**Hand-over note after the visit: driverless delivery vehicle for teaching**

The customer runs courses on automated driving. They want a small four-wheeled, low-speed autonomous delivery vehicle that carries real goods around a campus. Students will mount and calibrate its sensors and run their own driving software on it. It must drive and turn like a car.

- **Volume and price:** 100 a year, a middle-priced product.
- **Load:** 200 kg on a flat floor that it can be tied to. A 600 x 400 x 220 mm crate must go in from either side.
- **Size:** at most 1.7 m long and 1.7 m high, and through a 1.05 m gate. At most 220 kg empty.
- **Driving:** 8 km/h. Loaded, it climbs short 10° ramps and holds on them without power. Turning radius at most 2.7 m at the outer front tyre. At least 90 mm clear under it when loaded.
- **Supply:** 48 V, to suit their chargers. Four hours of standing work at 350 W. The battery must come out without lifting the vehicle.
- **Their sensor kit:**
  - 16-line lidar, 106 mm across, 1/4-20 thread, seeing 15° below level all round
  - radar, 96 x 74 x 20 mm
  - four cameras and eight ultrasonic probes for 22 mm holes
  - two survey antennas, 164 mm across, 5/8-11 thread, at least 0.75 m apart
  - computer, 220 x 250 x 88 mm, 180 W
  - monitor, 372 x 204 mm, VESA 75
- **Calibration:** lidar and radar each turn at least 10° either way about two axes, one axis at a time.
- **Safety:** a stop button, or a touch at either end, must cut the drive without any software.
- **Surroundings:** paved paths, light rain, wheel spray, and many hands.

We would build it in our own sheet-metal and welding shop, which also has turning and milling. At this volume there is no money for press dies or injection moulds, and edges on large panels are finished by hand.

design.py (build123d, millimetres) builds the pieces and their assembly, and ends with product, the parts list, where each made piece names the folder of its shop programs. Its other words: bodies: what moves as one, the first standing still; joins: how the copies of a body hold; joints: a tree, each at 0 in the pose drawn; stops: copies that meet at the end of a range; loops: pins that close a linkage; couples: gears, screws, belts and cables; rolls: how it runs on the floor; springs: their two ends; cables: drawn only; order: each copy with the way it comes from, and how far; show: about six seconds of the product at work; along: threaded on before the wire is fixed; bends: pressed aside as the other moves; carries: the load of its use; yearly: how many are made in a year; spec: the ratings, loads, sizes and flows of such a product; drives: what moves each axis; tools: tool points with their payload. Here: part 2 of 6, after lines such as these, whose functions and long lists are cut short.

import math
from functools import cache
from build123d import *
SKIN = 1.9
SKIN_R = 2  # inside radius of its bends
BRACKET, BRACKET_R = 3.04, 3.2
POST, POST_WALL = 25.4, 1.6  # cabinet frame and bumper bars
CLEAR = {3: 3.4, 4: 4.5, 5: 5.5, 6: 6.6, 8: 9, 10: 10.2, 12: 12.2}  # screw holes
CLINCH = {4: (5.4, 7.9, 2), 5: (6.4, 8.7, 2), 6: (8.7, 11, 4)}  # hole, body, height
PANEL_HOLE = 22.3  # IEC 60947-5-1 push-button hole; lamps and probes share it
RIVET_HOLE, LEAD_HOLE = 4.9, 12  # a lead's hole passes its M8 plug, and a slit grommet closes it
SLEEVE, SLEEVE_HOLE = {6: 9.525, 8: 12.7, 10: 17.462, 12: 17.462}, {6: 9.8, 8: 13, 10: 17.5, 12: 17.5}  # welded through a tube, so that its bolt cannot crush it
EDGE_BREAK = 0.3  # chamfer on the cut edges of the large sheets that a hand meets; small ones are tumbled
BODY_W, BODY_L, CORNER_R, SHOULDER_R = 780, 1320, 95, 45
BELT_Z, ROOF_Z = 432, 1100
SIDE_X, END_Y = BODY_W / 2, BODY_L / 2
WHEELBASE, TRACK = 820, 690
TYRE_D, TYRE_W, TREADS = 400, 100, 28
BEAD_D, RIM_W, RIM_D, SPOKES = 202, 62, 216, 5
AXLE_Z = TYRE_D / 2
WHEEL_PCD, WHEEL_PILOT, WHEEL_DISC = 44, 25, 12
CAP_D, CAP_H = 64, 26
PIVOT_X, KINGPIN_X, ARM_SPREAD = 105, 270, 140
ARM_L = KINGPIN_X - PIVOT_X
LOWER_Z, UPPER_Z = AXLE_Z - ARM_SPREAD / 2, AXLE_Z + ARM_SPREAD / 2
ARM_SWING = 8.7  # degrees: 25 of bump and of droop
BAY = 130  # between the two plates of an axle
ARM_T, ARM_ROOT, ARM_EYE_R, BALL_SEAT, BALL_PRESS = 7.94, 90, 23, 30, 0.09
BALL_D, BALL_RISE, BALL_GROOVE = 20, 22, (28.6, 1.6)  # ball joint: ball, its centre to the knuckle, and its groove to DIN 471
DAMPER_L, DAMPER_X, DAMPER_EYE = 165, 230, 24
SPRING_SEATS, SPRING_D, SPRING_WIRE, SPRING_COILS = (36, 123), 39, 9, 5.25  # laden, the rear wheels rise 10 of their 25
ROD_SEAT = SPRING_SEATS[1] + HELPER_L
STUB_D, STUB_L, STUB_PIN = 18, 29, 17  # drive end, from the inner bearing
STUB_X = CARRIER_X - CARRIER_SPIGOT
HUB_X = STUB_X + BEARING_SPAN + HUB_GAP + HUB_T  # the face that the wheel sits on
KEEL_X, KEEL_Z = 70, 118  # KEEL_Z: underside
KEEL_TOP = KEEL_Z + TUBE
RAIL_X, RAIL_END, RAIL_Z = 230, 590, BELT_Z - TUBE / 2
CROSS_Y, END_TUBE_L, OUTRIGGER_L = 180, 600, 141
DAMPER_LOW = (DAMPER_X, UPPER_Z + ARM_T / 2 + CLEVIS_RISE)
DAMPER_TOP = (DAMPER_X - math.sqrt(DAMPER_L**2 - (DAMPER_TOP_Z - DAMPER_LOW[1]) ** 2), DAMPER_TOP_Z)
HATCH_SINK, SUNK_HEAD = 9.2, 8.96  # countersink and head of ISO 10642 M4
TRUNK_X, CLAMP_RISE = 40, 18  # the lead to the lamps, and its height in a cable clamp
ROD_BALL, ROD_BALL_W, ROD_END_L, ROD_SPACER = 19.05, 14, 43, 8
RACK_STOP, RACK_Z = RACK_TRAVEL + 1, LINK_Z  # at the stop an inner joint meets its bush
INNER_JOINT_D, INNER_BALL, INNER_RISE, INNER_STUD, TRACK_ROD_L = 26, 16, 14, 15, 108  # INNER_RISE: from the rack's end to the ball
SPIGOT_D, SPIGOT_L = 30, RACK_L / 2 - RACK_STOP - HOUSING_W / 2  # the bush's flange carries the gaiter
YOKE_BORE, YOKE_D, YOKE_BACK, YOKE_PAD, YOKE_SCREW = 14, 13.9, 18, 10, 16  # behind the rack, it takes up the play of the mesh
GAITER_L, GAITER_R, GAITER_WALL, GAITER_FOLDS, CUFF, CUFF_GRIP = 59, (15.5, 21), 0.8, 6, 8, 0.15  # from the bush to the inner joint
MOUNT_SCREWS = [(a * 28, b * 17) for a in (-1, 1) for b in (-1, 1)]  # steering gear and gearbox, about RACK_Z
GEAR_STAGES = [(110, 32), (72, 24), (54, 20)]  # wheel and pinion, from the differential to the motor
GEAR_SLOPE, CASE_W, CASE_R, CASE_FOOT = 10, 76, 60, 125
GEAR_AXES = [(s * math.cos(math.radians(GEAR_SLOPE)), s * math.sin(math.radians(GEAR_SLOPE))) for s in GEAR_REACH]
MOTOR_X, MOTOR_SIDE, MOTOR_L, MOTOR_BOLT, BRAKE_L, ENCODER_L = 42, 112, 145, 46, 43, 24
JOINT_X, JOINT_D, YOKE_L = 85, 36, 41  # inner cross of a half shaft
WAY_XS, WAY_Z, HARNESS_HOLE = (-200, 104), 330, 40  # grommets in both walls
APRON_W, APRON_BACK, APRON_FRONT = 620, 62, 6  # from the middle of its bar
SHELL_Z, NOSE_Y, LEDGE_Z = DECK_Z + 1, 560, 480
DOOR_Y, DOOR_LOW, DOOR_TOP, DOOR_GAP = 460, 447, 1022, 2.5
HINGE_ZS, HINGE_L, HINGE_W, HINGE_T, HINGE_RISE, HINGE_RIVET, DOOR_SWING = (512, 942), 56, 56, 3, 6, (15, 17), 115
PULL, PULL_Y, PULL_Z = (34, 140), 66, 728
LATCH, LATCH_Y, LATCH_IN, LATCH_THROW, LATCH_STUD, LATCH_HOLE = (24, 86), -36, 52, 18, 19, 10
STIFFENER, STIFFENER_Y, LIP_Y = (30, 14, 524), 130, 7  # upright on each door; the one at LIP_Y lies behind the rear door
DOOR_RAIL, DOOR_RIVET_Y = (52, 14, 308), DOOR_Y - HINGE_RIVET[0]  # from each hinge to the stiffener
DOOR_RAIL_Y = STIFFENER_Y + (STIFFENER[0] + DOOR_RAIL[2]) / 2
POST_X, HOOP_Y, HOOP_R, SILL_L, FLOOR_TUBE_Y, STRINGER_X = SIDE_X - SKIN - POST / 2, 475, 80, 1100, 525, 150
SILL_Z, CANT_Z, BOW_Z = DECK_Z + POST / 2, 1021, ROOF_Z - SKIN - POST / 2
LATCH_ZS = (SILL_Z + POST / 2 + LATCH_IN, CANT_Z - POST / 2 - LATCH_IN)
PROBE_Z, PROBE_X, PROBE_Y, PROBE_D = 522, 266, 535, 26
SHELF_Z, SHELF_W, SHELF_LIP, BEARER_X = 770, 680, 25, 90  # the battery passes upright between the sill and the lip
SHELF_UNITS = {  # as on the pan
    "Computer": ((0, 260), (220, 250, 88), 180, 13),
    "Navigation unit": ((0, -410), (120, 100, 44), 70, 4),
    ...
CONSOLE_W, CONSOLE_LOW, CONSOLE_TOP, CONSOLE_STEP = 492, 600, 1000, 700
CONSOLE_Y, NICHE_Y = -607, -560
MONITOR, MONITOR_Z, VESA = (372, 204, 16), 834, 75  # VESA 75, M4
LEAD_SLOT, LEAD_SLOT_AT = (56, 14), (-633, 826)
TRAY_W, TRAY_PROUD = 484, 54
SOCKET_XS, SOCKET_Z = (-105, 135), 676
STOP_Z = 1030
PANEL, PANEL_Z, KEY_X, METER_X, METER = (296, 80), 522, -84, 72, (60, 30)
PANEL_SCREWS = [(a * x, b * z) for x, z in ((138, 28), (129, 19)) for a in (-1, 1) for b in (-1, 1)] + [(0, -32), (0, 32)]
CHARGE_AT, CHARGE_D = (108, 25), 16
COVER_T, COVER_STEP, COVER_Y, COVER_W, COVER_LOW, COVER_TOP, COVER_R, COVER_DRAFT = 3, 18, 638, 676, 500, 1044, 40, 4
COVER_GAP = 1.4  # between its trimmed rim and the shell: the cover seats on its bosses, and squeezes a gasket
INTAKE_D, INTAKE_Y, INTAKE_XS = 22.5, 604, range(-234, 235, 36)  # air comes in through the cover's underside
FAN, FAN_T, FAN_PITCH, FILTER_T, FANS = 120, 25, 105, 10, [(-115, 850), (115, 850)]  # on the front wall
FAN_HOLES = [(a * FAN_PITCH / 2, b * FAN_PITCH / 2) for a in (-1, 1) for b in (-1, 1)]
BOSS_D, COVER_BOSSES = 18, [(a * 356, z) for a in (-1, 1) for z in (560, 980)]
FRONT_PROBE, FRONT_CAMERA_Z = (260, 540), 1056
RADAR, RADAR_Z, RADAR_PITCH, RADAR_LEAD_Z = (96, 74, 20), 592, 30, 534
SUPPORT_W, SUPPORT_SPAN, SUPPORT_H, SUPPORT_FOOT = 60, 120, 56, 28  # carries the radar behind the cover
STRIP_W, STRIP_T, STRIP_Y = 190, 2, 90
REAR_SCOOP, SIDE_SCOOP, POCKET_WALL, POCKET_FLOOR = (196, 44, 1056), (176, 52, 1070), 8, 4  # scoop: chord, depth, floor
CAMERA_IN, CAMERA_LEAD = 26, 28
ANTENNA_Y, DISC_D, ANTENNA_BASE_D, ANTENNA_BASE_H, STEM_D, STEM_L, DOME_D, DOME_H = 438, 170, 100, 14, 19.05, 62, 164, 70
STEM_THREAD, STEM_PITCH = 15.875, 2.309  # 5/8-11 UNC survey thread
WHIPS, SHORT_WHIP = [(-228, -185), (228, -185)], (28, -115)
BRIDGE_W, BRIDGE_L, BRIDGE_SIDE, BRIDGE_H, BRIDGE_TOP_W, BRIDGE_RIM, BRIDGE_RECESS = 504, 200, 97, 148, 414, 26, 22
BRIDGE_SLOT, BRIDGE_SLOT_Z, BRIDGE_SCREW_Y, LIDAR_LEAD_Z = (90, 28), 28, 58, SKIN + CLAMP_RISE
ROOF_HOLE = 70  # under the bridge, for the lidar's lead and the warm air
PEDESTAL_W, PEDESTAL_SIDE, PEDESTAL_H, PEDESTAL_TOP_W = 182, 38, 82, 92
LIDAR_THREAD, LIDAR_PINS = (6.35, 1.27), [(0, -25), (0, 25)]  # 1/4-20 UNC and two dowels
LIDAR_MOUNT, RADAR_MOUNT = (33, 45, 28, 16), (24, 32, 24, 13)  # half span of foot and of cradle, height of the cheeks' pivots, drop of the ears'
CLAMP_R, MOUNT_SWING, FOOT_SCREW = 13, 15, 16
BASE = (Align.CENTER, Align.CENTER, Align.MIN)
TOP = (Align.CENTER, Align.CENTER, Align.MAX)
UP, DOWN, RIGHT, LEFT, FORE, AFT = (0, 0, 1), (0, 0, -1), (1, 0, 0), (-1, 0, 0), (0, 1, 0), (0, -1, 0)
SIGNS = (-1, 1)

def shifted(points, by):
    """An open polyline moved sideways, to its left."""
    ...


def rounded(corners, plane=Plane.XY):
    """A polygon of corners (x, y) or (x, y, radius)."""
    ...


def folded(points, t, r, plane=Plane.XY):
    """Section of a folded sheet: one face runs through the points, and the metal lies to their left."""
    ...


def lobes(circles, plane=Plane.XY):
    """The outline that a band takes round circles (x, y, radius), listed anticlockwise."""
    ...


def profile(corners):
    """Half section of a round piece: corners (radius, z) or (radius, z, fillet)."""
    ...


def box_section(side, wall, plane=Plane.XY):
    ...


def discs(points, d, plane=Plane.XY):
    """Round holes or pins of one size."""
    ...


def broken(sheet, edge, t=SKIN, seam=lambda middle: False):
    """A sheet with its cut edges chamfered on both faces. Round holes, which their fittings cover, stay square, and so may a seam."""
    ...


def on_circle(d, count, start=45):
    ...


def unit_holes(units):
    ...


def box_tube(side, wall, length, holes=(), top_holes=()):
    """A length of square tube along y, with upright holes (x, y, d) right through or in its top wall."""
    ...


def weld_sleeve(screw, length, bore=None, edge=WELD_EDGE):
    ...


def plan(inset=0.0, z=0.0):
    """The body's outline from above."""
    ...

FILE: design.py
def make_bumper_apron(edge=EDGE_BREAK):
    """Lies on the keel rails and on the bar, whose middle is y = 0."""
    half = APRON_W / 2
    with BuildPart() as apron:
        extrude(rounded([(-half, -APRON_BACK, 5), (half, -APRON_BACK, 5), (half, APRON_FRONT, 5), (-half, APRON_FRONT, 5)]), amount=BRACKET, dir=UP)
    return broken(apron.part, edge, BRACKET)


# ---------------------------------------------------------------- cabinet


def cross_section(inset=0.0, low=SHELL_Z, y=0.0, foot=0.0):
    """The body's outline from the front."""
    x, z, r = SIDE_X - inset, ROOF_Z - inset, SHOULDER_R - inset
    return rounded([(-x, low, foot), (x, low, foot), (x, z, r), (-x, z, r)], Plane.XZ.offset(-y))


def scoop(size, edge, way, grow=0.0, drop=0.0):
    """The round notch for a camera in the roof's edge, from its floor."""
    chord, depth, floor = size
    radius = (chord**2 / 4 + depth**2) / (2 * depth)
    middle = Vector(way) * (edge + radius - depth)
    return discs([(middle.X, middle.Y)], 2 * (radius + grow), Plane.XY.offset(floor - drop))


SCOOPS = [(REAR_SCOOP, END_Y, AFT), (SIDE_SCOOP, SIDE_X, LEFT), (SIDE_SCOOP, SIDE_X, RIGHT)]


@cache
def cabinet_room(notched=True):
    """What the inner faces of the shell and the rear panel enclose. The two meet in a mitre that is welded and ground."""
    with BuildPart() as room:
        extrude(cross_section(SKIN, y=NOSE_Y), amount=NOSE_Y + END_Y, dir=AFT)
        extrude(plan(SKIN), amount=ROOF_Z, mode=Mode.INTERSECT)
        for size, edge, way in SCOOPS * notched:
            extrude(scoop(size, edge, way), amount=100, mode=Mode.SUBTRACT)
    return room.part


def cabinet_faces(choose):
    whole = cabinet_room(False).faces()
    outer = [f for f in cabinet_room().faces() if any(w.is_inside(f.outer_wire().edges().sort_by(Edge.length)[-1] @ 0.5) and abs(w.radius or 0) == abs(f.radius or 0) and w.normal_at(f.center()).dot(f.normal_at(f.center())) > 0.9999 for w in whole)]
    return [f for f in outer if choose(f.normal_at())]


def in_mitre(point):
    """Whether a cut edge at this point lies in the seam between shell and rear panel: up both corners, and along the roof to the notch."""
    clear = REAR_SCOOP[0] / 2 if point.Z > CONSOLE_TOP else SIDE_X - CORNER_R
    return point.Y < CORNER_R - END_Y + SKIN and point.Z > SHELL_Z + SKIN and abs(point.X) > clear


BRIDGE_SCREWS = [(a * STRINGER_X, b * BRIDGE_SCREW_Y) for a in SIGNS for b in SIGNS]


def hinge_rivets(y):
    return [(y, z + b * HINGE_RIVET[1]) for z in HINGE_ZS for b in SIGNS]


def make_body_shell(edge=EDGE_BREAK):
    """Roof and both sides, rolled from one sheet."""
    roof, jamb = Plane.XY.offset(ROOF_Z), DOOR_Y + DOOR_GAP / 2
    with BuildPart() as shell:
        thicken(cabinet_faces(lambda n: abs(n.Y) < 1e-6 and n.Z > -0.1), amount=SKIN)
        doorway = rounded([(-jamb, DOOR_LOW, 3), (jamb, DOOR_LOW, 3), (jamb, DOOR_TOP, 3), (-jamb, DOOR_TOP, 3)], Plane.YZ)
        extrude(doorway, amount=SIDE_X, both=True, mode=Mode.SUBTRACT)
        extrude(discs([(b * PROBE_Y, PROBE_Z) for b in SIGNS], PANEL_HOLE, Plane.YZ), amount=SIDE_X, both=True, mode=Mode.SUBTRACT)
        extrude(discs([p for b in SIGNS for p in hinge_rivets(b * HOOP_Y)], RIVET_HOLE, Plane.YZ), amount=SIDE_X, both=True, mode=Mode.SUBTRACT)
        for points, d in (([(0, b * ANTENNA_Y) for b in SIGNS], CLEAR[12]), ([*WHIPS, SHORT_WHIP], CLEAR[8]), (BRIDGE_SCREWS, CLEAR[6]), ([(0, 0)], ROOF_HOLE)):
            extrude(discs(points, d, roof), amount=-SKIN, mode=Mode.SUBTRACT)
    return broken(shell.part, edge, seam=in_mitre)


def make_rear_panel(edge=EDGE_BREAK):
    face = Plane.XZ.offset(END_Y)
    with BuildPart() as panel:
        thicken(cabinet_faces(lambda n: n.Y < -1e-6), amount=SKIN)
        with BuildSketch(face):
            with Locations((0, (CONSOLE_LOW + CONSOLE_TOP) / 2)):
                Rectangle(CONSOLE_W, CONSOLE_TOP - CONSOLE_LOW)
            with Locations((0, PANEL_Z)):
                RectangleRounded(PANEL[0] - 64, PANEL[1] - 36, 5)
                with Locations(CHARGE_AT):
                    Circle(CHARGE_D / 2 + 4.5)
        extrude(amount=-SKIN, mode=Mode.SUBTRACT)
        extrude(discs([(0, STOP_Z), (-PROBE_X, PROBE_Z), (PROBE_X, PROBE_Z)], PANEL_HOLE, face), amount=-SKIN, mode=Mode.SUBTRACT)
        extrude(discs([(x, PANEL_Z + z) for x, z in PANEL_SCREWS], CLINCH[4][0], face), amount=-SKIN, mode=Mode.SUBTRACT)
    return broken(panel.part, edge, seam=in_mitre)


FAN_SCREWS = [(x + u, z + v) for x, z in FANS for u, v in FAN_HOLES]
PROBE_LEADS, RADAR_LEAD, FRONT_CAMERA_LEAD = [(a * FRONT_PROBE[0], FRONT_PROBE[1]) for a in SIGNS], (0, RADAR_LEAD_Z), (CAMERA_LEAD, FRONT_CAMERA_Z + 12)
NOSE_LEADS = [*PROBE_LEADS, RADAR_LEAD, FRONT_CAMERA_LEAD]


def make_front_wall():
    """Shuts the cabinet off from the room behind the cover, out of which the fans draw."""
    with BuildPart() as wall:
        extrude(cross_section(SKIN + 0.1, y=NOSE_Y), amount=SKIN, dir=AFT)
        for points, d in ((FANS, FAN - 5), (FAN_SCREWS, CLINCH[4][0]), (NOSE_LEADS, LEAD_HOLE), (COVER_BOSSES, CLEAR[5])):
            extrude(discs(points, d, Plane.XZ.offset(-NOSE_Y)), amount=SKIN, mode=Mode.SUBTRACT)
    return wall.part


def make_radar_support():
    """A hat on the front wall; its top, at +y, lies behind the cover."""
    half, wide, top = SUPPORT_W / 2, SUPPORT_SPAN / 2, COVER_Y - COVER_T - NOSE_Y - BRACKET
    with BuildPart() as support:
        points = [(-wide - SUPPORT_FOOT, 0), (-wide, 0), (-half, top), (half, top), (wide, 0), (wide + SUPPORT_FOOT, 0)]
        extrude(folded(points, BRACKET, BRACKET_R), amount=SUPPORT_H / 2, both=True)
        extrude(discs([(a * FOOT_SCREW, 0) for a in SIGNS], CLINCH[5][0], Plane.XZ.offset(-top)), amount=-BRACKET, mode=Mode.SUBTRACT)
    return support.part


def make_front_band(edge=EDGE_BREAK):
    with BuildPart() as band:
        points = [(SIDE_X, NOSE_Y), (SIDE_X, END_Y), (-SIDE_X, END_Y), (-SIDE_X, NOSE_Y)]
        extrude(folded(points, SKIN, CORNER_R - SKIN, Plane.XY.offset(SHELL_Z)), amount=LEDGE_Z - SHELL_Z, dir=UP)
    return broken(band.part, edge)


def make_front_ledge(edge=EDGE_BREAK):
    with BuildPart() as ledge:
        extrude(plan(SKIN + 0.1, LEDGE_Z), amount=-SKIN)
        split(bisect_by=Plane((0, NOSE_Y, 0), z_dir=FORE))
    return broken(ledge.part, edge)


def cover_form(inset=0.0, below=0.0):
    """The front cover's outside, or with an inset its inside: a low step that closes the shell, and a raised box."""
    x, low, top, r = COVER_W / 2 - inset, COVER_LOW + inset, COVER_TOP - inset, COVER_R - inset
    step, lean = NOSE_Y + COVER_STEP - inset, math.tan(math.radians(COVER_DRAFT))
    with BuildPart() as form:
        foot = inset - below * lean
        extrude(cross_section(foot, LEDGE_Z + 1 + foot, NOSE_Y - below, 14 - foot), amount=step - NOSE_Y + below, dir=FORE, taper=COVER_DRAFT)
        fillet(form.faces().sort_by(Axis.Y)[-1].edges(), 7 - inset)
        box = rounded([(-x, low, r), (x, low, r), (x, top, r), (-x, top, r)], Plane.XZ.offset(-step))
        extrude(box, amount=COVER_Y - inset - step, dir=FORE, taper=COVER_DRAFT)
        fillet(form.faces().sort_by(Axis.Y)[-1].edges(), 14 - inset)
        fillet(form.faces().filter_by(Plane.XZ).sort_by(Axis.Y)[1].inner_wires()[0].edges(), 2 + inset)
    return form.part


COVER_HOLES = [(PROBE_LEADS, 22.5), ([(a * FOOT_SCREW, RADAR_Z) for a in SIGNS], 10), ([RADAR_LEAD], LEAD_HOLE)]
CAMERA_HOLES = [([(0, FRONT_CAMERA_LEAD[1])], CLEAR[4]), ([FRONT_CAMERA_LEAD], LEAD_HOLE)]


def make_front_cover():
    with BuildPart() as cover:
        add(cover_form())
        add(cover_form(COVER_T, 1), mode=Mode.SUBTRACT)
        split(bisect_by=Plane((0, NOSE_Y + COVER_GAP, 0), z_dir=FORE))
        for points, d in COVER_HOLES + CAMERA_HOLES:
            extrude(discs(points, d, Plane.XZ.offset(-NOSE_Y)), amount=NOSE_Y - COVER_Y, mode=Mode.SUBTRACT)
        extrude(discs([(x, INTAKE_Y) for x in INTAKE_XS], INTAKE_D, Plane.XY.offset(COVER_LOW)), amount=3 * COVER_T, mode=Mode.SUBTRACT)
    return cover.part


def make_cover_boss():
    with BuildPart() as boss:
        Cylinder(BOSS_D / 2, COVER_STEP - COVER_T, align=BASE)
        Cylinder(2.5, COVER_STEP - COVER_T, align=BASE, mode=Mode.SUBTRACT)  # M5
    return boss.part


def camera_pocket(size, edge, way):
    """Lines a notch from inside, and carries the camera on its floor."""
    with BuildPart() as pocket:
        extrude(scoop(size, edge, way, POCKET_WALL, POCKET_FLOOR), amount=100)
        add(cabinet_room(False), mode=Mode.INTERSECT)
        extrude(scoop(size, edge, way), amount=100, mode=Mode.SUBTRACT)
        with Locations(Vector(way) * (edge - CAMERA_IN) + (0, 0, size[2])):
            Cylinder(CLEAR[4] / 2, POCKET_FLOOR, align=TOP, mode=Mode.SUBTRACT)
        with Locations(Vector(way) * (edge - CAMERA_IN) + Vector(way).cross(Vector(UP)) * CAMERA_LEAD + (0, 0, size[2])):
            Cylinder(LEAD_HOLE / 2, POCKET_FLOOR, align=TOP, mode=Mode.SUBTRACT)
    return pocket.part


def make_rear_camera_pocket():
    return camera_pocket(*SCOOPS[0])


def make_side_camera_pocket():
    return camera_pocket(*SCOOPS[2])


def make_cabinet_hoop():
    """Two door posts and the roof bow between them, bent from one tube."""
    foot = SILL_Z + POST / 2
    with BuildPart() as hoop:
        with BuildLine(Plane.XZ) as path:
            FilletPolyline((-POST_X, foot), (-POST_X, BOW_Z), (POST_X, BOW_Z), (POST_X, foot), radius=HOOP_R)
        sweep(box_section(POST, POST_WALL, Plane((-POST_X, 0, foot))), path.wire())
        for a in SIGNS:
            extrude(discs(hinge_rivets(0), RIVET_HOLE, Plane.YZ.offset(a * POST_X)), amount=a * POST, mode=Mode.SUBTRACT)
    return hoop.part


BETWEEN_HOOPS, BETWEEN_POSTS = 2 * HOOP_Y - POST, 2 * POST_X - POST


def make_cabinet_sill():
    return box_tube(POST, POST_WALL, SILL_L, [(0, b * CROSS_Y, SLEEVE_HOLE[12]) for b in SIGNS], [(0, LATCH_Y, LATCH_HOLE)])


def make_cant_rail():
    return box_tube(POST, POST_WALL, BETWEEN_HOOPS, top_holes=[(0, LATCH_Y, LATCH_HOLE)])


def make_roof_stringer():
    return box_tube(POST, POST_WALL, BETWEEN_HOOPS, [(0, b * BRIDGE_SCREW_Y, SLEEVE_HOLE[6]) for b in SIGNS])


def make_floor_tube():
    return box_tube(POST, POST_WALL, BETWEEN_POSTS, [(0, b * RAIL_X, SLEEVE_HOLE[12]) for b in SIGNS])


def make_cabinet_sleeve():
    return weld_sleeve(12, POST)


def make_stringer_sleeve():
    return weld_sleeve(6, POST)


def make_shelf_tube():
    return box_tube(POST, POST_WALL, BETWEEN_POSTS)


def make_shelf_bearer():
    return box_tube(POST, POST_WALL, BETWEEN_HOOPS)


def make_equipment_shelf():
    half = SHELF_W / 2
    with BuildPart() as shelf:
        extrude(folded([(half, -SHELF_LIP), (half, 0), (-half, 0), (-half, -SHELF_LIP)], SKIN, SKIN_R, Plane.XZ), amount=BETWEEN_HOOPS / 2 - 3, both=True)
        Box(SHELF_W - 14, 2 * HOOP_Y + 12, SKIN, align=TOP)
        extrude(discs(unit_holes(SHELF_UNITS), CLEAR[4]), amount=-SKIN, mode=Mode.SUBTRACT)
    return shelf.part


def door(end, latches, edge):
    """A flat leaf; z is its thickness, x runs along the vehicle and y is the height above the floor."""
    a, b, low, top = end * DOOR_GAP / 2, end * (DOOR_Y - DOOR_GAP / 2), DOOR_LOW + DOOR_GAP, DOOR_TOP - DOOR_GAP
    with BuildPart() as leaf:
        extrude(rounded([(a, low, 2), (b, low, 2), (b, top, 2), (a, top, 2)]), amount=SKIN, dir=UP)
        if edge:  # the cut-outs stay square: their fittings cover them, and the pull's barbs catch there
            chamfer(leaf.edges().filter_by(Plane.XY), edge)
        with BuildSketch():
            with Locations((end * PULL_Y, PULL_Z)):
                RectangleRounded(PULL[0] - 6, PULL[1] - 6, 2)
            for z in latches:
                with Locations((LATCH_Y, z)):
                    SlotOverall(LATCH[1] + 0.4, LATCH[0] + 0.4, rotation=90)
                    with GridLocations(2 * LATCH_STUD, 0, 2, 1):
                        Circle(2)  # M4 clinch studs
        extrude(amount=SKIN, mode=Mode.SUBTRACT)
        extrude(discs(hinge_rivets(end * DOOR_RIVET_Y), RIVET_HOLE), amount=SKIN, mode=Mode.SUBTRACT)
    return leaf.part


def make_rear_door(edge=EDGE_BREAK):
    return door(-1, LATCH_ZS, edge)


def make_front_door(edge=EDGE_BREAK):
    return door(1, (), edge)


def channel(w, deep, length):
    with BuildPart() as part:
        extrude(folded([(-w / 2, deep), (-w / 2, 0), (w / 2, 0), (w / 2, deep)], SKIN, SKIN_R, Plane.XZ), amount=length / 2, both=True)
    return part.part


def make_door_stiffener():
    return channel(*STIFFENER)


RAIL_RIVETS = [(a * HINGE_RIVET[1], DOOR_RIVET_Y - DOOR_RAIL_Y) for a in SIGNS]


def make_door_rail():
    with BuildPart() as rail:
        add(channel(*DOOR_RAIL))
        extrude(discs(RAIL_RIVETS, RIVET_HOLE), amount=SKIN, mode=Mode.SUBTRACT)
    return rail.part


VESA_HOLES = [(a * VESA / 2, b * VESA / 2) for a in SIGNS for b in SIGNS]
CONSOLE_LINE = [(SKIN - END_Y, CONSOLE_TOP), (CONSOLE_Y, CONSOLE_TOP), (CONSOLE_Y, CONSOLE_STEP), (NICHE_Y, CONSOLE_STEP), (NICHE_Y, CONSOLE_LOW), (SKIN - END_Y, CONSOLE_LOW)]


def make_console_back():
    with BuildPart() as console:
        extrude(folded(CONSOLE_LINE, SKIN, SKIN_R, Plane.YZ), amount=CONSOLE_W / 2, both=True)
        extrude(discs([(x, MONITOR_Z + z) for x, z in VESA_HOLES], CLEAR[4], Plane.XZ.offset(-CONSOLE_Y)), amount=-SKIN, mode=Mode.SUBTRACT)
        extrude(discs([(x, SOCKET_Z) for x in SOCKET_XS], PANEL_HOLE, Plane.XZ.offset(-NICHE_Y)), amount=-SKIN, mode=Mode.SUBTRACT)
    return console.part


def console_cheek(slots):
    with BuildPart() as cheek:
        corners = shifted(CONSOLE_LINE, 7)
        extrude(rounded([corners[0], *[(*c, 4) for c in corners[1:-1]], corners[-1]], Plane.YZ), amount=SKIN, dir=RIGHT)
        for slot in slots:
            with BuildSketch(Plane.YZ):
                with Locations(slot):
                    SlotOverall(*LEAD_SLOT, rotation=90)
            extrude(amount=SKIN, mode=Mode.SUBTRACT)
    return cheek.part


def make_left_console_cheek():
    return console_cheek([])


def make_right_console_cheek():
    return console_cheek([LEAD_SLOT_AT])


def make_keyboard_shelf(edge=EDGE_BREAK):
    half, front, back = TRAY_W / 2, -END_Y - TRAY_PROUD, NICHE_Y - 12
    with BuildPart() as shelf:
        extrude(rounded([(-half, front, 6), (half, front, 6), (half, back, 2), (-half, back, 2)]), amount=BRACKET, dir=UP)
    return broken(shelf.part, edge, BRACKET)


def make_power_panel(edge=EDGE_BREAK):
    with BuildPart() as panel:
        with BuildSketch():
            RectangleRounded(*PANEL, 4)
        extrude(amount=SKIN)
        if edge:
            chamfer(panel.edges().filter_by(Plane.XY), edge)
        with Locations((METER_X, 0)):
            Box(METER[0] - 4, METER[1] - 4, SKIN, align=BASE, mode=Mode.SUBTRACT)
        extrude(discs([(KEY_X, 0), (0, 0)], PANEL_HOLE), amount=SKIN, mode=Mode.SUBTRACT)
        extrude(discs([CHARGE_AT], CHARGE_D + 0.2), amount=SKIN, mode=Mode.SUBTRACT)
        extrude(discs(PANEL_SCREWS, CLEAR[4]), amount=SKIN, mode=Mode.SUBTRACT)
    return panel.part


# ---------------------------------------------------------------- roof and tower


def roof_strip(far, holes):
    with BuildPart() as strip:
        with Locations((0, (far + math.copysign(STRIP_Y, far)) / 2, 0)):
            Box(STRIP_W, abs(far) - STRIP_Y, STRIP_T, align=BASE)
        extrude(scoop(REAR_SCOOP, END_Y, AFT, drop=REAR_SCOOP[2]), amount=STRIP_T, mode=Mode.SUBTRACT)
        extrude(discs([(0, math.copysign(ANTENNA_Y, far))], 14), amount=STRIP_T, mode=Mode.SUBTRACT)
        for point in holes:
            extrude(discs([point], 18), amount=STRIP_T, mode=Mode.SUBTRACT)
    return strip.part


def make_rear_roof_strip():
    return roof_strip(SKIN + 6 - END_Y, [SHORT_WHIP])


def make_front_roof_strip():
    return roof_strip(NOSE_Y, [])


def make_antenna_disc():
    with BuildPart() as disc:
        Cylinder(DISC_D / 2, SKIN, align=BASE)
        Cylinder(CLEAR[12] / 2, SKIN, align=BASE, mode=Mode.SUBTRACT)
    return disc.part


BASE_CROWN = [(ANTENNA_BASE_D / 2, 7), (ANTENNA_BASE_D / 2 - 4, 10), (18, ANTENNA_BASE_H)]


def make_antenna_base():
    r, bore = ANTENNA_BASE_D / 2, CLEAR[12] / 2
    with BuildPart() as base:
        revolve(profile([(bore, 0), (r, 0), *BASE_CROWN, (bore, ANTENNA_BASE_H)]), Axis.Z)
    return base.part


STEM_LOW, STEM_TOP, STEM_RELIEF = 38, 20, (12.6, 4)  # lengths of its two threads; diameter and width of the relief


def make_antenna_stem():
    """z = 0 is the shoulder on the base: M12 below, the survey thread above."""
    r, top, thread = STEM_D / 2, STEM_L + STEM_TOP, STEM_THREAD / 2
    neck, wide = STEM_RELIEF
    with BuildPart() as stem:
        revolve(profile([(0, -STEM_LOW), (5, -STEM_LOW), (6, 1 - STEM_LOW), (6, 0), (r, 0), (r, STEM_L), (neck / 2, STEM_L), (neck / 2, STEM_L + wide), (thread, STEM_L + wide), (thread, top - 1.5), (thread - 1.5, top), (0, top)]), Axis.Z)
    return stem.part


BRIDGE_LINE = [(BRIDGE_W / 2, 0), (BRIDGE_W / 2, BRIDGE_SIDE), (BRIDGE_TOP_W / 2, BRIDGE_H), (-BRIDGE_TOP_W / 2, BRIDGE_H), (-BRIDGE_W / 2, BRIDGE_SIDE), (-BRIDGE_W / 2, 0)]
BRIDGE_WALL_Y = BRIDGE_L / 2 - BRIDGE_RECESS


def bridge_outline(inset, radius):
    line = shifted(BRIDGE_LINE, inset)
    return [line[0], *[(*p, radius) for p in line[1:-1]], line[-1]]


def make_bridge_hood():
    with BuildPart() as hood:
        extrude(folded(BRIDGE_LINE, SKIN, SKIN_R, Plane.XZ), amount=BRIDGE_L / 2 - SKIN, both=True)
        extrude(discs([(0, 0)], ROOF_HOLE, Plane.XY.offset(BRIDGE_H)), amount=-SKIN, mode=Mode.SUBTRACT)
    return hood.part


def make_bridge_rim(edge=EDGE_BREAK):
    with BuildPart() as rim:
        outline = bridge_outline(0, SKIN + SKIN_R) + bridge_outline(BRIDGE_RIM, SKIN_R)[::-1]
        extrude(rounded(outline, Plane.XZ.offset(-BRIDGE_L / 2)), amount=SKIN, dir=AFT)
    return broken(rim.part, edge)


def make_bridge_liner():
    with BuildPart() as liner:
        extrude(folded(shifted(BRIDGE_LINE, BRIDGE_RIM - SKIN), SKIN, SKIN_R, Plane.XZ.offset(-BRIDGE_WALL_Y)), amount=BRIDGE_RECESS - SKIN, dir=FORE)
    return liner.part


def make_bridge_wall():
    half, rise = BRIDGE_W / 2 - BRIDGE_RIM - 6, SKIN + SKIN_R + 2
    with BuildPart() as wall:
        extrude(rounded(bridge_outline(SKIN + 0.1, SKIN_R), Plane.XZ.offset(-BRIDGE_WALL_Y)), amount=SKIN, dir=AFT)
        with Locations((0, BRIDGE_WALL_Y, 0)):
            Box(2 * half + 5, 10, rise, align=BASE, mode=Mode.SUBTRACT)
        extrude(folded([(BRIDGE_SCREW_Y - 14, 0), (BRIDGE_WALL_Y, 0), (BRIDGE_WALL_Y, rise)], SKIN, SKIN_R, Plane.YZ), amount=half, both=True)
        with BuildSketch(Plane.XZ.offset(-BRIDGE_WALL_Y)):
            with Locations((0, BRIDGE_SLOT_Z)):
                RectangleRounded(*BRIDGE_SLOT, 5)
        extrude(amount=SKIN, mode=Mode.SUBTRACT)
        extrude(discs([(a * STRINGER_X, BRIDGE_SCREW_Y) for a in SIGNS], CLINCH[6][0]), amount=SKIN, mode=Mode.SUBTRACT)
    return wall.part


@cache
def pedestal_room():
    line = [(PEDESTAL_W / 2, 0), (PEDESTAL_W / 2, PEDESTAL_SIDE), (PEDESTAL_TOP_W / 2, PEDESTAL_H)]
    foot, knee, top = shifted(line + [(0, PEDESTAL_H)], SKIN)[:3]
    with BuildPart() as room:
        for plane, radius, mode in ((Plane.XZ, SKIN_R, Mode.ADD), (Plane.YZ, 0, Mode.INTERSECT)):
            half = [foot, (*knee, SKIN_R), (*top, radius)]
            extrude(rounded(half + [(-x, *rest) for x, *rest in half[::-1]], plane), amount=PEDESTAL_W, both=True, mode=mode)
    return room.part


def make_pedestal_saddle():
    with BuildPart() as saddle:
        thicken([f for f in pedestal_room().faces() if abs(f.normal_at().Y) < 1e-6 and f.normal_at().Z > -0.1], amount=SKIN)
        extrude(discs([(a * FOOT_SCREW, 0) for a in SIGNS], CLINCH[5][0], Plane.XY.offset(PEDESTAL_H)), amount=-SKIN, mode=Mode.SUBTRACT)
    return saddle.part


def make_pedestal_side():
    with BuildPart() as side:
        thicken([f for f in pedestal_room().faces() if f.normal_at().Y > 1e-6], amount=SKIN)
    return side.part


# Sensor mounts: a foot, a cradle that swings on it about y, and a seat that swings on the cradle about x.
FLANGE_ROOT = SKIN + SKIN_R + 4


def cheeks(plane, span, half, rise):
    """A plate on z = 0 with two upright cheeks, 2 x span over them, each with a pivot hole and a clamp hole."""
    with BuildPart() as part:
        extrude(folded([(-span, rise + 10), (-span, 0), (span, 0), (span, rise + 10)], SKIN, SKIN_R, plane), amount=half, both=True)
        side = Plane(plane.origin, x_dir=plane.z_dir, z_dir=plane.z_dir.cross(Vector(UP)))
        extrude(lobes([(-half, 0, 0), (half, 0, 0), (half, FLANGE_ROOT + 2, 0), (0, rise, 9), (-half, FLANGE_ROOT + 2, 0)], side), amount=span, both=True, mode=Mode.INTERSECT)
        extrude(discs([(0, rise), (0, rise - CLAMP_R)], CLINCH[4][0], side), amount=span, both=True, mode=Mode.SUBTRACT)
    return part.part


def ears(plane, span, half, drop):
    """A plate under z = 0 with two hanging ears, 2 x span between them, each with a pivot hole and a curved slot."""
    out, low = span + SKIN, drop + CLAMP_R
    with BuildPart() as part:
        extrude(folded([(out, -low - 8), (out, 0), (-out, 0), (-out, -low - 8)], SKIN, SKIN_R, plane), amount=half, both=True)
        side = Plane(plane.origin, x_dir=plane.z_dir, z_dir=plane.z_dir.cross(Vector(UP)))
        outline = [(half, 0, 0), (-half, 0, 0), (-half, -FLANGE_ROOT - 2, 0), (-5, 1 - low, 8), (5, 1 - low, 8), (half, -FLANGE_ROOT - 2, 0)]
        extrude(lobes(outline, side), amount=out, both=True, mode=Mode.INTERSECT)
        with BuildSketch(side):
            with Locations((0, -drop)):
                Circle(2.1)
            SlotArc(Edge.make_circle(CLAMP_R, Plane((0, -drop, 0)), 270.5 - MOUNT_SWING, 269.5 + MOUNT_SWING), 4.2)
        extrude(amount=out, both=True, mode=Mode.SUBTRACT)
    return part.part


def mount_foot(a, b, rise, _):
    with BuildPart() as foot:
        add(cheeks(Plane.YZ, a, b - 5, rise))
        extrude(discs([(s * FOOT_SCREW, 0) for s in SIGNS], CLEAR[5]), amount=SKIN, mode=Mode.SUBTRACT)
    return foot.part


def mount_cradle(a, b, rise, drop):
    with BuildPart() as cradle:
        add(ears(Plane.YZ, a, b - 6, drop))
        with Locations((0, 0, -SKIN)):
            add(cheeks(Plane.XZ, b, a - 4, rise))
    return cradle.part


def mount_seat(a, b, _, drop, *holes):
    with BuildPart() as seat:
        add(ears(Plane.XZ, b, a + 2, drop))
        for points, d in holes:
            extrude(discs(points, d), amount=-SKIN, mode=Mode.SUBTRACT)
    return seat.part


RADAR_HOLES = [(a * RADAR_PITCH / 2, 0) for a in SIGNS]


def make_lidar_foot():
    return mount_foot(*LIDAR_MOUNT)


def make_lidar_cradle():
    return mount_cradle(*LIDAR_MOUNT)


def make_lidar_seat():
    return mount_seat(*LIDAR_MOUNT, ([(0, 0)], 7), (LIDAR_PINS, 4.3))


def make_radar_foot():
    return mount_foot(*RADAR_MOUNT)


def make_radar_cradle():
    return mount_cradle(*RADAR_MOUNT)


def make_radar_seat():
    return mount_seat(*RADAR_MOUNT, (RADAR_HOLES, CLEAR[4]))


# ---------------------------------------------------------------- bought: fasteners

CAP_HEAD = {3: (5.5, 2.5), 4: (7, 3), 5: (8.5, 4), 6: (10, 5), 6.35: (9.5, 4.76), 8: (13, 6), 10: (16, 8)}  # ISO 4762: head, key
BUTTON_HEAD = {4: (7.6, 2.2, 2.5), 5: (9.5, 2.75, 3), 6: (10.5, 3.3, 4), 8: (14, 4.4, 5), 10: (17.5, 5.5, 6)}  # ISO 7380: head, height, key
NUT = {4: (7, 3.2, 5), 5: (8, 4.7, 6.2), 6: (10, 5.2, 7), 8: (13, 6.8, 9.2), 10: (16, 8.4, 11.4), 12: (18, 10.8, 14.4)}  # across flats, hexagon, with insert


def hexagon(across, z=0.0):
    with BuildSketch(Plane.XY.offset(z)) as outline:
        RegularPolygon(across / 2, 6, major_radius=False)
    return outline.sketch


def revolved(corners):
    with BuildPart() as part:
        revolve(profile(corners), Axis.Z)
    return part.part


def shank(d, length):
    return [(0, -length), (d / 2 - 0.5, -length), (d / 2, 0.5 - length), (d / 2, 0)]


@cache
def cap_screw(d, length):
    head, key = CAP_HEAD[d]
    with BuildPart() as screw:
        revolve(profile(shank(d, length) + [(head / 2, 0), (head / 2, 0.9 * d), (head / 2 - 0.1 * d, d), (0, d)]), Axis.Z)
        extrude(hexagon(key, d), amount=-0.55 * d, mode=Mode.SUBTRACT)
    return screw.part


@cache
def button_screw(d, length):
    head, high, key = BUTTON_HEAD[d]
    with BuildPart() as screw:
        revolve(profile(shank(d, length) + [(head / 2, 0), (head / 2, 0.15 * high), (0.42 * head, 0.55 * high), (0.62 * key, high), (0, high)]), Axis.Z)
        extrude(hexagon(key, high), amount=-0.6 * high, mode=Mode.SUBTRACT)
    return screw.part


@cache
def hex_bolt(length):
    with BuildPart() as bolt:
        revolve(profile(shank(10, length) + [(0, 0)]), Axis.Z)
        extrude(hexagon(16), amount=6.4)
    return bolt.part


@cache
def make_hatch_screw():
    with BuildPart() as screw:
        revolve(profile(shank(4, 10)[:-1] + [(2, 2 - SUNK_HEAD / 2), (SUNK_HEAD / 2, 0), (0, 0)]), Axis.Z)
        extrude(hexagon(2.5), amount=-1.5, mode=Mode.SUBTRACT)
    return screw.part


def make_yoke_screw():
    with BuildPart() as screw:
        revolve(profile(shank(YOKE_SCREW, YOKE_SCREW) + [(0, 0)]), Axis.Z)
        extrude(hexagon(8), amount=-6.2, mode=Mode.SUBTRACT)
    return screw.part


@cache
def make_lashing_eye():
    with BuildPart() as eye:
        revolve(profile(shank(8, 13) + [(10, 0), (10, 4), (6, 6), (0, 6)]), Axis.Z)
        with Locations((0, 0, 18.2)):
            Torus(14, 3.8, rotation=(90, 0, 0))
    return eye.part


@cache
def nut(d, across, high):
    with BuildPart() as part:
        extrude(hexagon(across), amount=high)
        Cylinder(d / 2, high, align=BASE, mode=Mode.SUBTRACT)
    return part.part


@cache
def lock_nut(d):
    across, high, whole = NUT[d]
    with BuildPart() as part:
        extrude(hexagon(across), amount=high)
        Cylinder(0.45 * across, whole, align=BASE)
        Cylinder(d / 2, whole, align=BASE, mode=Mode.SUBTRACT)
    return part.part


@cache
def clinch_nut(d):
    hole, body, high = CLINCH[d]
    return revolved([(d / 2, -0.9), (hole / 2, -0.9), (hole / 2, 0), (body / 2, 0), (body / 2, high), (d / 2, high)])


@cache
def ring(d, bore, length):
    return revolved([(bore / 2, 0), (d / 2, 0), (d / 2, length), (bore / 2, length)])


@cache
def pin(d, start, end):
    return revolved([(0, start), (d / 2, start), (d / 2, end), (0, end)])


@cache
def blind_rivet(grip):
    return revolved([(0, -grip - 4.8), (2.6, -grip - 4.8), (3.5, -grip - 2), (3.3, -grip), (2.4, -grip), (2.4, 0), (5, 0), (5, 0.7), (3.2, 1.6), (1.5, 2), (0, 2)])


@cache
def flanged_bush(bore, d, length, flange, t):
    r = d / 2 + 0.03  # sold oversize for a bore of H7
    return revolved([(bore / 2 + 0.02, t - length), (d / 2 - 0.4, t - length), (r, t - length + 0.8), (r, 0), (flange / 2, 0), (flange / 2, t), (bore / 2 + 0.02, t)])


@cache
def grommet(panel, hole=HARNESS_HOLE, bore=32):
    r, lip = hole / 2, min(hole / 16, 1.5)
    return revolved([(bore / 2, -2), (r + lip, -2), (r + lip, 0), (r, 0), (r, panel), (r + lip + 1.5, panel), (r + lip + 1.5, panel + 2), (bore / 2, panel + 2)])


def make_roof_collar():
    """Stands proud of the roof, so that no rain runs in under the bridge."""
    r = ROOF_HOLE / 2
    return revolved([(r - 4, -2), (r + 1.5, -2), (r + 1.5, 0), (r, 0), (r, SKIN), (r + 6, SKIN), (r + 6, SKIN + 2), (r - 1, SKIN + 3), (r - 1, SKIN + 12), (r - 4, SKIN + 12)])


@cache
def circlip(floor, groove):
    r = floor / 2
    with BuildPart() as clip:
        with BuildSketch():
            with Locations((0, 0.6)):
                Circle(1.2 * r)
            with Locations((0, -r - 1)):
                Rectangle(r, 4.6)  # lugs
            Circle(r, mode=Mode.SUBTRACT)
            Rectangle(4.2, floor, align=(Align.CENTER, Align.MAX), mode=Mode.SUBTRACT)
        extrude(amount=groove - 0.1)
    return clip.part


@cache
def make_cable_clamp():
    """Grips a lead of 6 that runs along y."""
    rise = CLAMP_RISE
    with BuildPart() as clamp:
        Box(26, 18, 2, align=BASE)
        extrude(rounded([(-5.5, 0), (5.5, 0), (5.5, rise + 5.5, 5), (-5.5, rise + 5.5, 5)], Plane.XZ), amount=6, both=True)
        extrude(discs([(0, rise)], 6, Plane.XZ), amount=6, both=True, mode=Mode.SUBTRACT)
    return clamp.part


# ---------------------------------------------------------------- bought: running gear

WHEEL_FACE = HUB_X - TRACK / 2  # from the middle of the tyre

@cache
def make_tyre():
    r, w, bead, rim = TYRE_D / 2, TYRE_W / 2, BEAD_D / 2, RIM_W / 2
    outside = [(bead, rim), (RIM_D / 2 + 1, rim), (r - 62, w, 30), (r - 9, w - 2, 20)]
    inside = [(bead, rim - 8), (RIM_D / 2 + 4, rim - 8), (r - 59, w - 8, 22), (r - 17, w - 10, 12)]
    half_out = outside + [(r + 1.3, 0, 60)] + [(x, -z, *f) for x, z, *f in outside[::-1]]
    half_in = inside + [(r - 10, 0, 50)] + [(x, -z, *f) for x, z, *f in inside[::-1]]
    with BuildPart() as tyre:
        revolve(profile(half_out + half_in[::-1]), Axis.Z)
        for side in SIGNS:  # slanted tread grooves, staggered
            with BuildPart(mode=Mode.PRIVATE) as groove:
                floor = Plane((r - 4, 0, side * 5), x_dir=(-0.26, 0.35, side), z_dir=(1, 0, side * 0.26))
                with BuildSketch(floor):
                    Rectangle(52, 5, align=(Align.MIN, Align.CENTER))
                extrude(amount=12)
            with PolarLocations(0, TREADS, start_angle=side * 90 / TREADS):
                add(groove.part, mode=Mode.SUBTRACT)
    return tyre.part


@cache
def make_rim():
    bead, lip, rim, disc = BEAD_D / 2, RIM_D / 2, RIM_W / 2, WHEEL_FACE + WHEEL_DISC
    with BuildPart() as wheel:
        revolve(profile([(bead - 5, -rim - 5), (lip, -rim - 5, 2), (lip, -rim), (bead, -rim), (bead, rim), (lip, rim), (lip, rim + 6, 2), (bead - 5, rim + 6, 3)]), Axis.Z)
        revolve(profile([(WHEEL_PILOT / 2, WHEEL_FACE), (CAP_D / 2 + 3, WHEEL_FACE), (CAP_D / 2 + 3, disc - 4), (CAP_D / 2 - 2.5, disc - 4), (CAP_D / 2 - 2.5, disc - 2), (CAP_D / 2 - 2, disc - 2), (CAP_D / 2 - 2, disc), (WHEEL_PILOT / 2, disc)]), Axis.Z)
        with BuildSketch(Plane.XY.offset(WHEEL_FACE + 1)) as spoke:
            with PolarLocations(0, SPOKES):
                Polygon((CAP_D / 2 + 1, -10), (60, -8), (bead - 4, -19), (bead - 1, 0), (bead - 4, 19), (60, 8), (CAP_D / 2 + 1, 10), align=None)
                Polygon((64, 0), (bead - 11, -7), (bead - 11, 7), align=None, mode=Mode.SUBTRACT)
        extrude(spoke.sketch, amount=WHEEL_DISC)
        extrude(discs(on_circle(WHEEL_PCD, 4), CLEAR[8]), amount=disc, mode=Mode.SUBTRACT)
        with Locations(Rot(0, 0, 180 / SPOKES) * Pos(bead - 4, 0, 18) * Rot(0, -60, 0)):
            Cylinder(4, 26, align=BASE)  # valve
    return wheel.part


@cache
def make_hub_cap():
    r = CAP_D / 2
    return revolved([(r - 2, 0), (r, 0), (r, 14, 6), (r - 12, CAP_H, 10), (0, CAP_H), (0, CAP_H - 2), (r - 13, CAP_H - 2, 8), (r - 2, 13.4, 4), (r - 2, 1.9), (r - 2.4, 1.9), (r - 2.4, 1.2)])


@cache
def make_ball_joint_housing():
    """The ball's centre is the origin; the boot and the stud point along +z."""
    seat, shoulder, (floor, width) = (BALL_SEAT + BALL_PRESS) / 2, ARM_T / 2, BALL_GROOVE
    groove = [(seat, -shoulder - width), (floor / 2, -shoulder - width), (floor / 2, -shoulder), (seat, -shoulder)]
    with BuildPart() as housing:
        revolve(profile([(0, -13), (seat - 1.5, -13), (seat, -11.5), *groove, (seat, shoulder), (seat + 2.5, shoulder), (seat + 2.5, 7), (seat, 7), (seat, 12, 3), (12, 16), (9.5, 16), (7.6, 6.5), (0, 6.5)]), Axis.Z)
        Sphere(BALL_D / 2 + 0.03, mode=Mode.SUBTRACT)
    return housing.part


@cache
def make_ball_stud():
    end = BALL_RISE + 23
    with BuildPart() as stud:
        Sphere(BALL_D / 2)
        revolve(profile([(0, 0), (5.5, 0), (5.5, BALL_RISE - 5), (8.5, BALL_RISE - 3), (8.5, BALL_RISE), (6, BALL_RISE), (6, end - 1), (5, end), (0, end)]), Axis.Z)
        extrude(hexagon(5, end), amount=-6, mode=Mode.SUBTRACT)  # a key holds it while its nut is turned
    return stud.part


@cache
def make_rod_end():
    """Its eye is on z and its shank runs along +x."""
    along = Plane.YZ.offset(ROD_END_L)
    with BuildPart() as body:
        Cylinder(13, 10.5)
        extrude(discs([(0, 0)], 15, along), amount=13.5 - ROD_END_L)
        extrude(discs([(0, 0)], 10, along), amount=10 - ROD_END_L)
        extrude(along * hexagon(17), amount=-6.5)
        extrude(discs([(0, 0)], 10, along), amount=-20, mode=Mode.SUBTRACT)
        Sphere(ROD_BALL / 2 + 0.03, mode=Mode.SUBTRACT)
    return body.part


@cache
def make_rod_end_ball():
    with BuildPart() as ball:
        Sphere(ROD_BALL / 2)
        Box(ROD_BALL, ROD_BALL, ROD_BALL_W, mode=Mode.INTERSECT)
        Cylinder(5, ROD_BALL_W, mode=Mode.SUBTRACT)
    return ball.part


@cache
def make_inner_joint():
    """The ball's centre is the origin; its M12 stud points along -z, into the rack."""
    r, end = INNER_JOINT_D / 2, -INNER_RISE - INNER_STUD
    with BuildPart() as housing:  # the boot over its mouth is not drawn
        revolve(profile([(0, end), (5, end), (6, end + 1), (6, -INNER_RISE), (r, -INNER_RISE), (r, 5), (r - 3, 8), (9, 8), (6.3, 4.7), (0, 4.7)]), Axis.Z)
        with Locations(*[(a * r, 0, 0) for a in SIGNS]):
            Box(4, INNER_JOINT_D, 20, align=BASE, mode=Mode.SUBTRACT)  # flats, 22 across
        Sphere(INNER_BALL / 2 + 0.03, mode=Mode.SUBTRACT)
    return housing.part


@cache
def make_track_rod():
    with BuildPart() as rod:
        Sphere(INNER_BALL / 2)
        revolve(profile([(0, 0), (4.25, 0), (4.25, 14), (5, 18), (5, TRACK_ROD_L - 1), (4, TRACK_ROD_L), (0, TRACK_ROD_L)]), Axis.Z)
    return rod.part


@cache
def make_rack_gaiter():
    """Its large cuff starts at z = 0; the folds take up the rack's travel."""
    (root, crest), pitch = GAITER_R, (GAITER_L - 2 * CUFF) / (2 * GAITER_FOLDS)
    wide, narrow = (d / 2 + GAITER_WALL - CUFF_GRIP for d in (SPIGOT_D, INNER_JOINT_D))
    folds = [(crest if k % 2 else root, CUFF + pitch * k) for k in range(1, 2 * GAITER_FOLDS)]
    outside = [(wide, 0), (wide, CUFF), *folds, (narrow, GAITER_L - CUFF), (narrow, GAITER_L)]
    return revolved(outside + shifted(outside, GAITER_WALL)[::-1])


def boot_clamp(seat):
    bore = seat + 2 * GAITER_WALL - 4 * CUFF_GRIP
    return ring(bore + 1.2, bore, CUFF - 1)


def damper_length(swing):
    eye = Vector(DAMPER_LOW[0] - PIVOT_X, DAMPER_LOW[1] - UPPER_Z).rotate(Axis.Z, swing)
    return math.dist((eye.X + PIVOT_X, eye.Y + UPPER_Z), DAMPER_TOP)


BUMP, DROOP = DAMPER_L - damper_length(ARM_SWING), damper_length(-ARM_SWING) - DAMPER_L
PISTON = (70, 78)  # from the upper eye


@cache
def make_damper_body():
    """Hangs from its eye at the origin; the stops for bump and droop are the ends of its bore."""
    seat = SPRING_SEATS[0]
    with BuildPart() as body:
        outside = [(0, 0), (7, 0), (7, -20), (14, -24), (14, 6 - seat), (24, 6 - seat), (24, -seat), (14, -seat), (14, -105)]
        revolve(profile(outside + [(5.03, -105), (5.03, -PISTON[1] - DROOP), (10.03, -PISTON[1] - DROOP), (10.03, BUMP - PISTON[0]), (0, BUMP - PISTON[0])]), Axis.Z)
        Cylinder(10, DAMPER_EYE, rotation=(90, 0, 0))
        Cylinder(4.05, DAMPER_EYE, rotation=(90, 0, 0), mode=Mode.SUBTRACT)
    return body.part


@cache
def make_damper_rod():
    seat = ROD_SEAT
    with BuildPart() as rod:
        revolve(profile([(0, -PISTON[0]), (10, -PISTON[0]), (10, -PISTON[1]), (5, -PISTON[1]), (5, -seat), (24, -seat), (24, -seat - 5), (7, -seat - 9), (7, -DAMPER_L), (0, -DAMPER_L)]), Axis.Z)
        with Locations((0, 0, -DAMPER_L)):
            Cylinder(10, DAMPER_EYE, rotation=(90, 0, 0))
            Cylinder(4.05, DAMPER_EYE, rotation=(90, 0, 0), mode=Mode.SUBTRACT)
    return rod.part


@cache
def make_damper_spring():
    """FREE length 90: three of preload carry the empty vehicle. In droop the helper spring opens and keeps it seated."""
    length = SPRING_SEATS[1] - SPRING_SEATS[0]
    with BuildPart() as spring:
        with BuildLine():
            coil = Helix(length / SPRING_COILS, length, SPRING_D / 2)
        sweep(discs([(0, 0)], SPRING_WIRE, Plane(coil @ 0, z_dir=coil % 0)), coil, is_frenet=True)
        Box(2 * SPRING_D, 2 * SPRING_D, length, align=BASE, mode=Mode.INTERSECT)  # ground ends
    return spring.part


def fork(plane, hub):
    """One fork of a universal joint: its pin runs along the plane's y, its hub along the plane's -z."""
    side = Plane(plane.origin, x_dir=plane.x_dir, z_dir=-plane.y_dir)
    with BuildPart() as part:
        extrude(lobes([(-9, -16, 0), (9, -16, 0), (0, 0, 9)], side), amount=JOINT_D / 2, both=True)
        extrude(rounded([(-10, -15), (10, -15), (10, 10), (-10, 10)], side), amount=10.5, both=True, mode=Mode.SUBTRACT)
        extrude(discs([(0, 0)], JOINT_D, plane.offset(-15)), amount=15 - hub)
        extrude(discs([(0, 0)], JOINT_D, plane), amount=hub, both=True, mode=Mode.INTERSECT)
        extrude(discs([(0, 0)], 10.05, side), amount=JOINT_D, both=True, mode=Mode.SUBTRACT)
    return part.part


def yoke():
    with BuildPart() as part:
        add(fork(Plane.XY, YOKE_L))
        extrude(discs([(0, 0)], STUB_D, Plane.XY.offset(-YOKE_L)), amount=24, mode=Mode.SUBTRACT)
    return part.part


@cache
def make_inner_yoke():
    with BuildPart() as part:
        add(yoke())
        with Locations((STUB_D / 2, 0, -YOKE_L)):
            Box(5.6, 6, 24, align=BASE, mode=Mode.SUBTRACT)  # keyway DIN 6885
    return part.part


@cache
def make_outer_yoke():
    with BuildPart() as part:
        add(yoke())
        extrude(discs([(0, JOINT_X + ARM_L + STUB_PIN - STUB_X)], 6, Plane.XZ), amount=JOINT_D, both=True, mode=Mode.SUBTRACT)
    return part.part


@cache
def make_joint_cross():
    with BuildPart() as cross:
        Box(13, 13, 12)
        for turn in ((90, 0, 0), (0, 90, 0)):
            Cylinder(5, JOINT_D - 3, rotation=turn)
            Cylinder(5.8, 20.8, rotation=turn)
    return cross.part


@cache
def make_half_shaft():
    with BuildPart() as shaft:
        add(fork(Plane((0, 0, 0), x_dir=FORE, z_dir=DOWN), 30))
        add(fork(Plane((0, 0, ARM_L), x_dir=FORE, z_dir=UP), 30))
        extrude(discs([(0, 0)], 22, Plane.XY.offset(29)), amount=ARM_L - 58)
    return shaft.part


GEAR_FACES = [(-25, -7), (-5, 9), (11, 22)]  # each stage, along x
JOURNAL = 36


def along_x(point, d, start, end):
    with BuildPart() as part:
        extrude(discs([point], d, Plane.YZ.offset(start)), amount=end - start)
    return part.part


MOTOR_SCREWS = [(GEAR_AXES[3][0] + a * MOTOR_BOLT, GEAR_AXES[3][1] + b * MOTOR_BOLT) for a in SIGNS for b in SIGNS]


@cache
def make_gearbox_case():
    """The rear axle runs along x through the origin."""
    (y, z), pad, foot = GEAR_AXES[3], MOTOR_SIDE / 2, KEEL_TOP - AXLE_Z
    with BuildPart() as case:
        extrude(lobes([(0, 0, CASE_R), (y, z, 38)], Plane.YZ), amount=CASE_W / 2, both=True)
        add(along_x((0, 0), 48, -MOTOR_X, MOTOR_X))
        extrude(rounded([(y + a * pad, z + b * pad, 10) for a, b in ((-1, -1), (1, -1), (1, 1), (-1, 1))], Plane.YZ.offset(MOTOR_X)), amount=14, dir=LEFT)
        with Locations((0, CASE_FOOT, foot)):
            Box(2 * KEEL_X + 26, 26, 18, align=BASE)
            Box(CASE_W - 20, 26, 44, align=BASE)
        with Locations((0, 14 - BAY / 2, RACK_Z - AXLE_Z)):
            Box(CASE_W - 2, 28, 52)
        extrude(lobes([(0, 0, CASE_R - 4), (y, z, 30)], Plane.YZ), amount=26, both=True, mode=Mode.SUBTRACT)
        add(along_x((0, 0), 30.06, -JOURNAL, JOURNAL), mode=Mode.SUBTRACT)
        add(along_x((0, 0), STUB_D + 0.06, -MOTOR_X, MOTOR_X), mode=Mode.SUBTRACT)
        for axis in GEAR_AXES[1:]:
            add(along_x(axis, 12.06, -JOURNAL, JOURNAL), mode=Mode.SUBTRACT)
        add(along_x(GEAR_AXES[3], 24.06, 0, MOTOR_X), mode=Mode.SUBTRACT)
        add(along_x(GEAR_AXES[3], 70, MOTOR_X - 3, MOTOR_X), mode=Mode.SUBTRACT)
        extrude(discs(MOTOR_SCREWS, 6, Plane.YZ.offset(MOTOR_X)), amount=-14, mode=Mode.SUBTRACT)
        extrude(discs([(a * KEEL_X, CASE_FOOT) for a in SIGNS], 8, Plane.XY.offset(foot)), amount=18, mode=Mode.SUBTRACT)
        extrude(discs([(u, RACK_Z - AXLE_Z + v) for u, v in MOUNT_SCREWS], 6, Plane.XZ.offset(BAY / 2)), amount=-13, mode=Mode.SUBTRACT)
    return case.part


def gear_shaft(*steps):
    """Wheels, pinions and journals (diameter, from, to) on the x axis."""
    with BuildPart() as shaft:  # teeth and ball bearings inside the bought gearbox are not drawn
        for d, start, end in steps:
            add(along_x((0, 0), d, start, end))
    return shaft.part


def make_differential():
    with BuildPart() as cage:
        add(gear_shaft((GEAR_STAGES[0][0] - 0.4, *GEAR_FACES[0]), (62, -25.9, 25.9), (30, 0.1 - JOURNAL, JOURNAL - 0.1)))
        add(along_x((0, 0), STUB_D + 0.06, -JOURNAL, JOURNAL), mode=Mode.SUBTRACT)
        add(along_x((0, 0), 44.06, -18, 18), mode=Mode.SUBTRACT)
    return cage.part


@cache
def make_gearbox_output():
    with BuildPart() as shaft:
        add(gear_shaft((44, 3, 17.9), (STUB_D - 0.04, 10, 66)))
        with Locations((56, 0, STUB_D / 2)):
            Box(18, 5.96, 5)  # its key
    return shaft.part


def layshaft(k):
    return gear_shaft((12, 0.1 - JOURNAL, JOURNAL - 0.1), (GEAR_STAGES[k][1] - 0.4, *GEAR_FACES[k]), (GEAR_STAGES[k + 1][0] - 0.4, *GEAR_FACES[k + 1]))


def make_gearbox_input():
    with BuildPart() as shaft:
        add(gear_shaft((12, 0.1 - JOURNAL, 20), (GEAR_STAGES[2][1] - 0.4, *GEAR_FACES[2]), (24, 22, MOTOR_X - 4)))
        add(along_x((0, 0), 14, 24, MOTOR_X), mode=Mode.SUBTRACT)
        with Locations((24, 0, 7)):
            Box(20, 5, 4.6, align=(Align.MIN, Align.CENTER, Align.CENTER), mode=Mode.SUBTRACT)
    return shaft.part


def make_drive_motor():
    """Housing and stator; the flange's face is z = 0 and the shaft points to -z."""
    with BuildPart() as motor:
        with BuildSketch():
            RectangleRounded(MOTOR_SIDE, MOTOR_SIDE, 10)
        extrude(amount=10)
        Cylinder(34.98, 2.5, align=TOP)
        Cylinder(50, MOTOR_L, align=BASE)
        with BuildSketch(Plane.XY.offset(10)):
            with PolarLocations(52, 24, start_angle=7.5):
                Rectangle(8, 4)
        extrude(amount=MOTOR_L - 16)
        with Locations((0, 54, MOTOR_L - 45)):
            Box(44, 24, 40)  # terminal box
        extrude(discs([(0, 0)], 61, Plane.XY.offset(16)), amount=MOTOR_L - 32, mode=Mode.SUBTRACT)
        extrude(discs([(0, 0)], 17.06), amount=MOTOR_L, both=True, mode=Mode.SUBTRACT)
        extrude(discs([(a * MOTOR_BOLT, b * MOTOR_BOLT) for a in SIGNS for b in SIGNS], CLEAR[6]), amount=10, mode=Mode.SUBTRACT)
    return motor.part
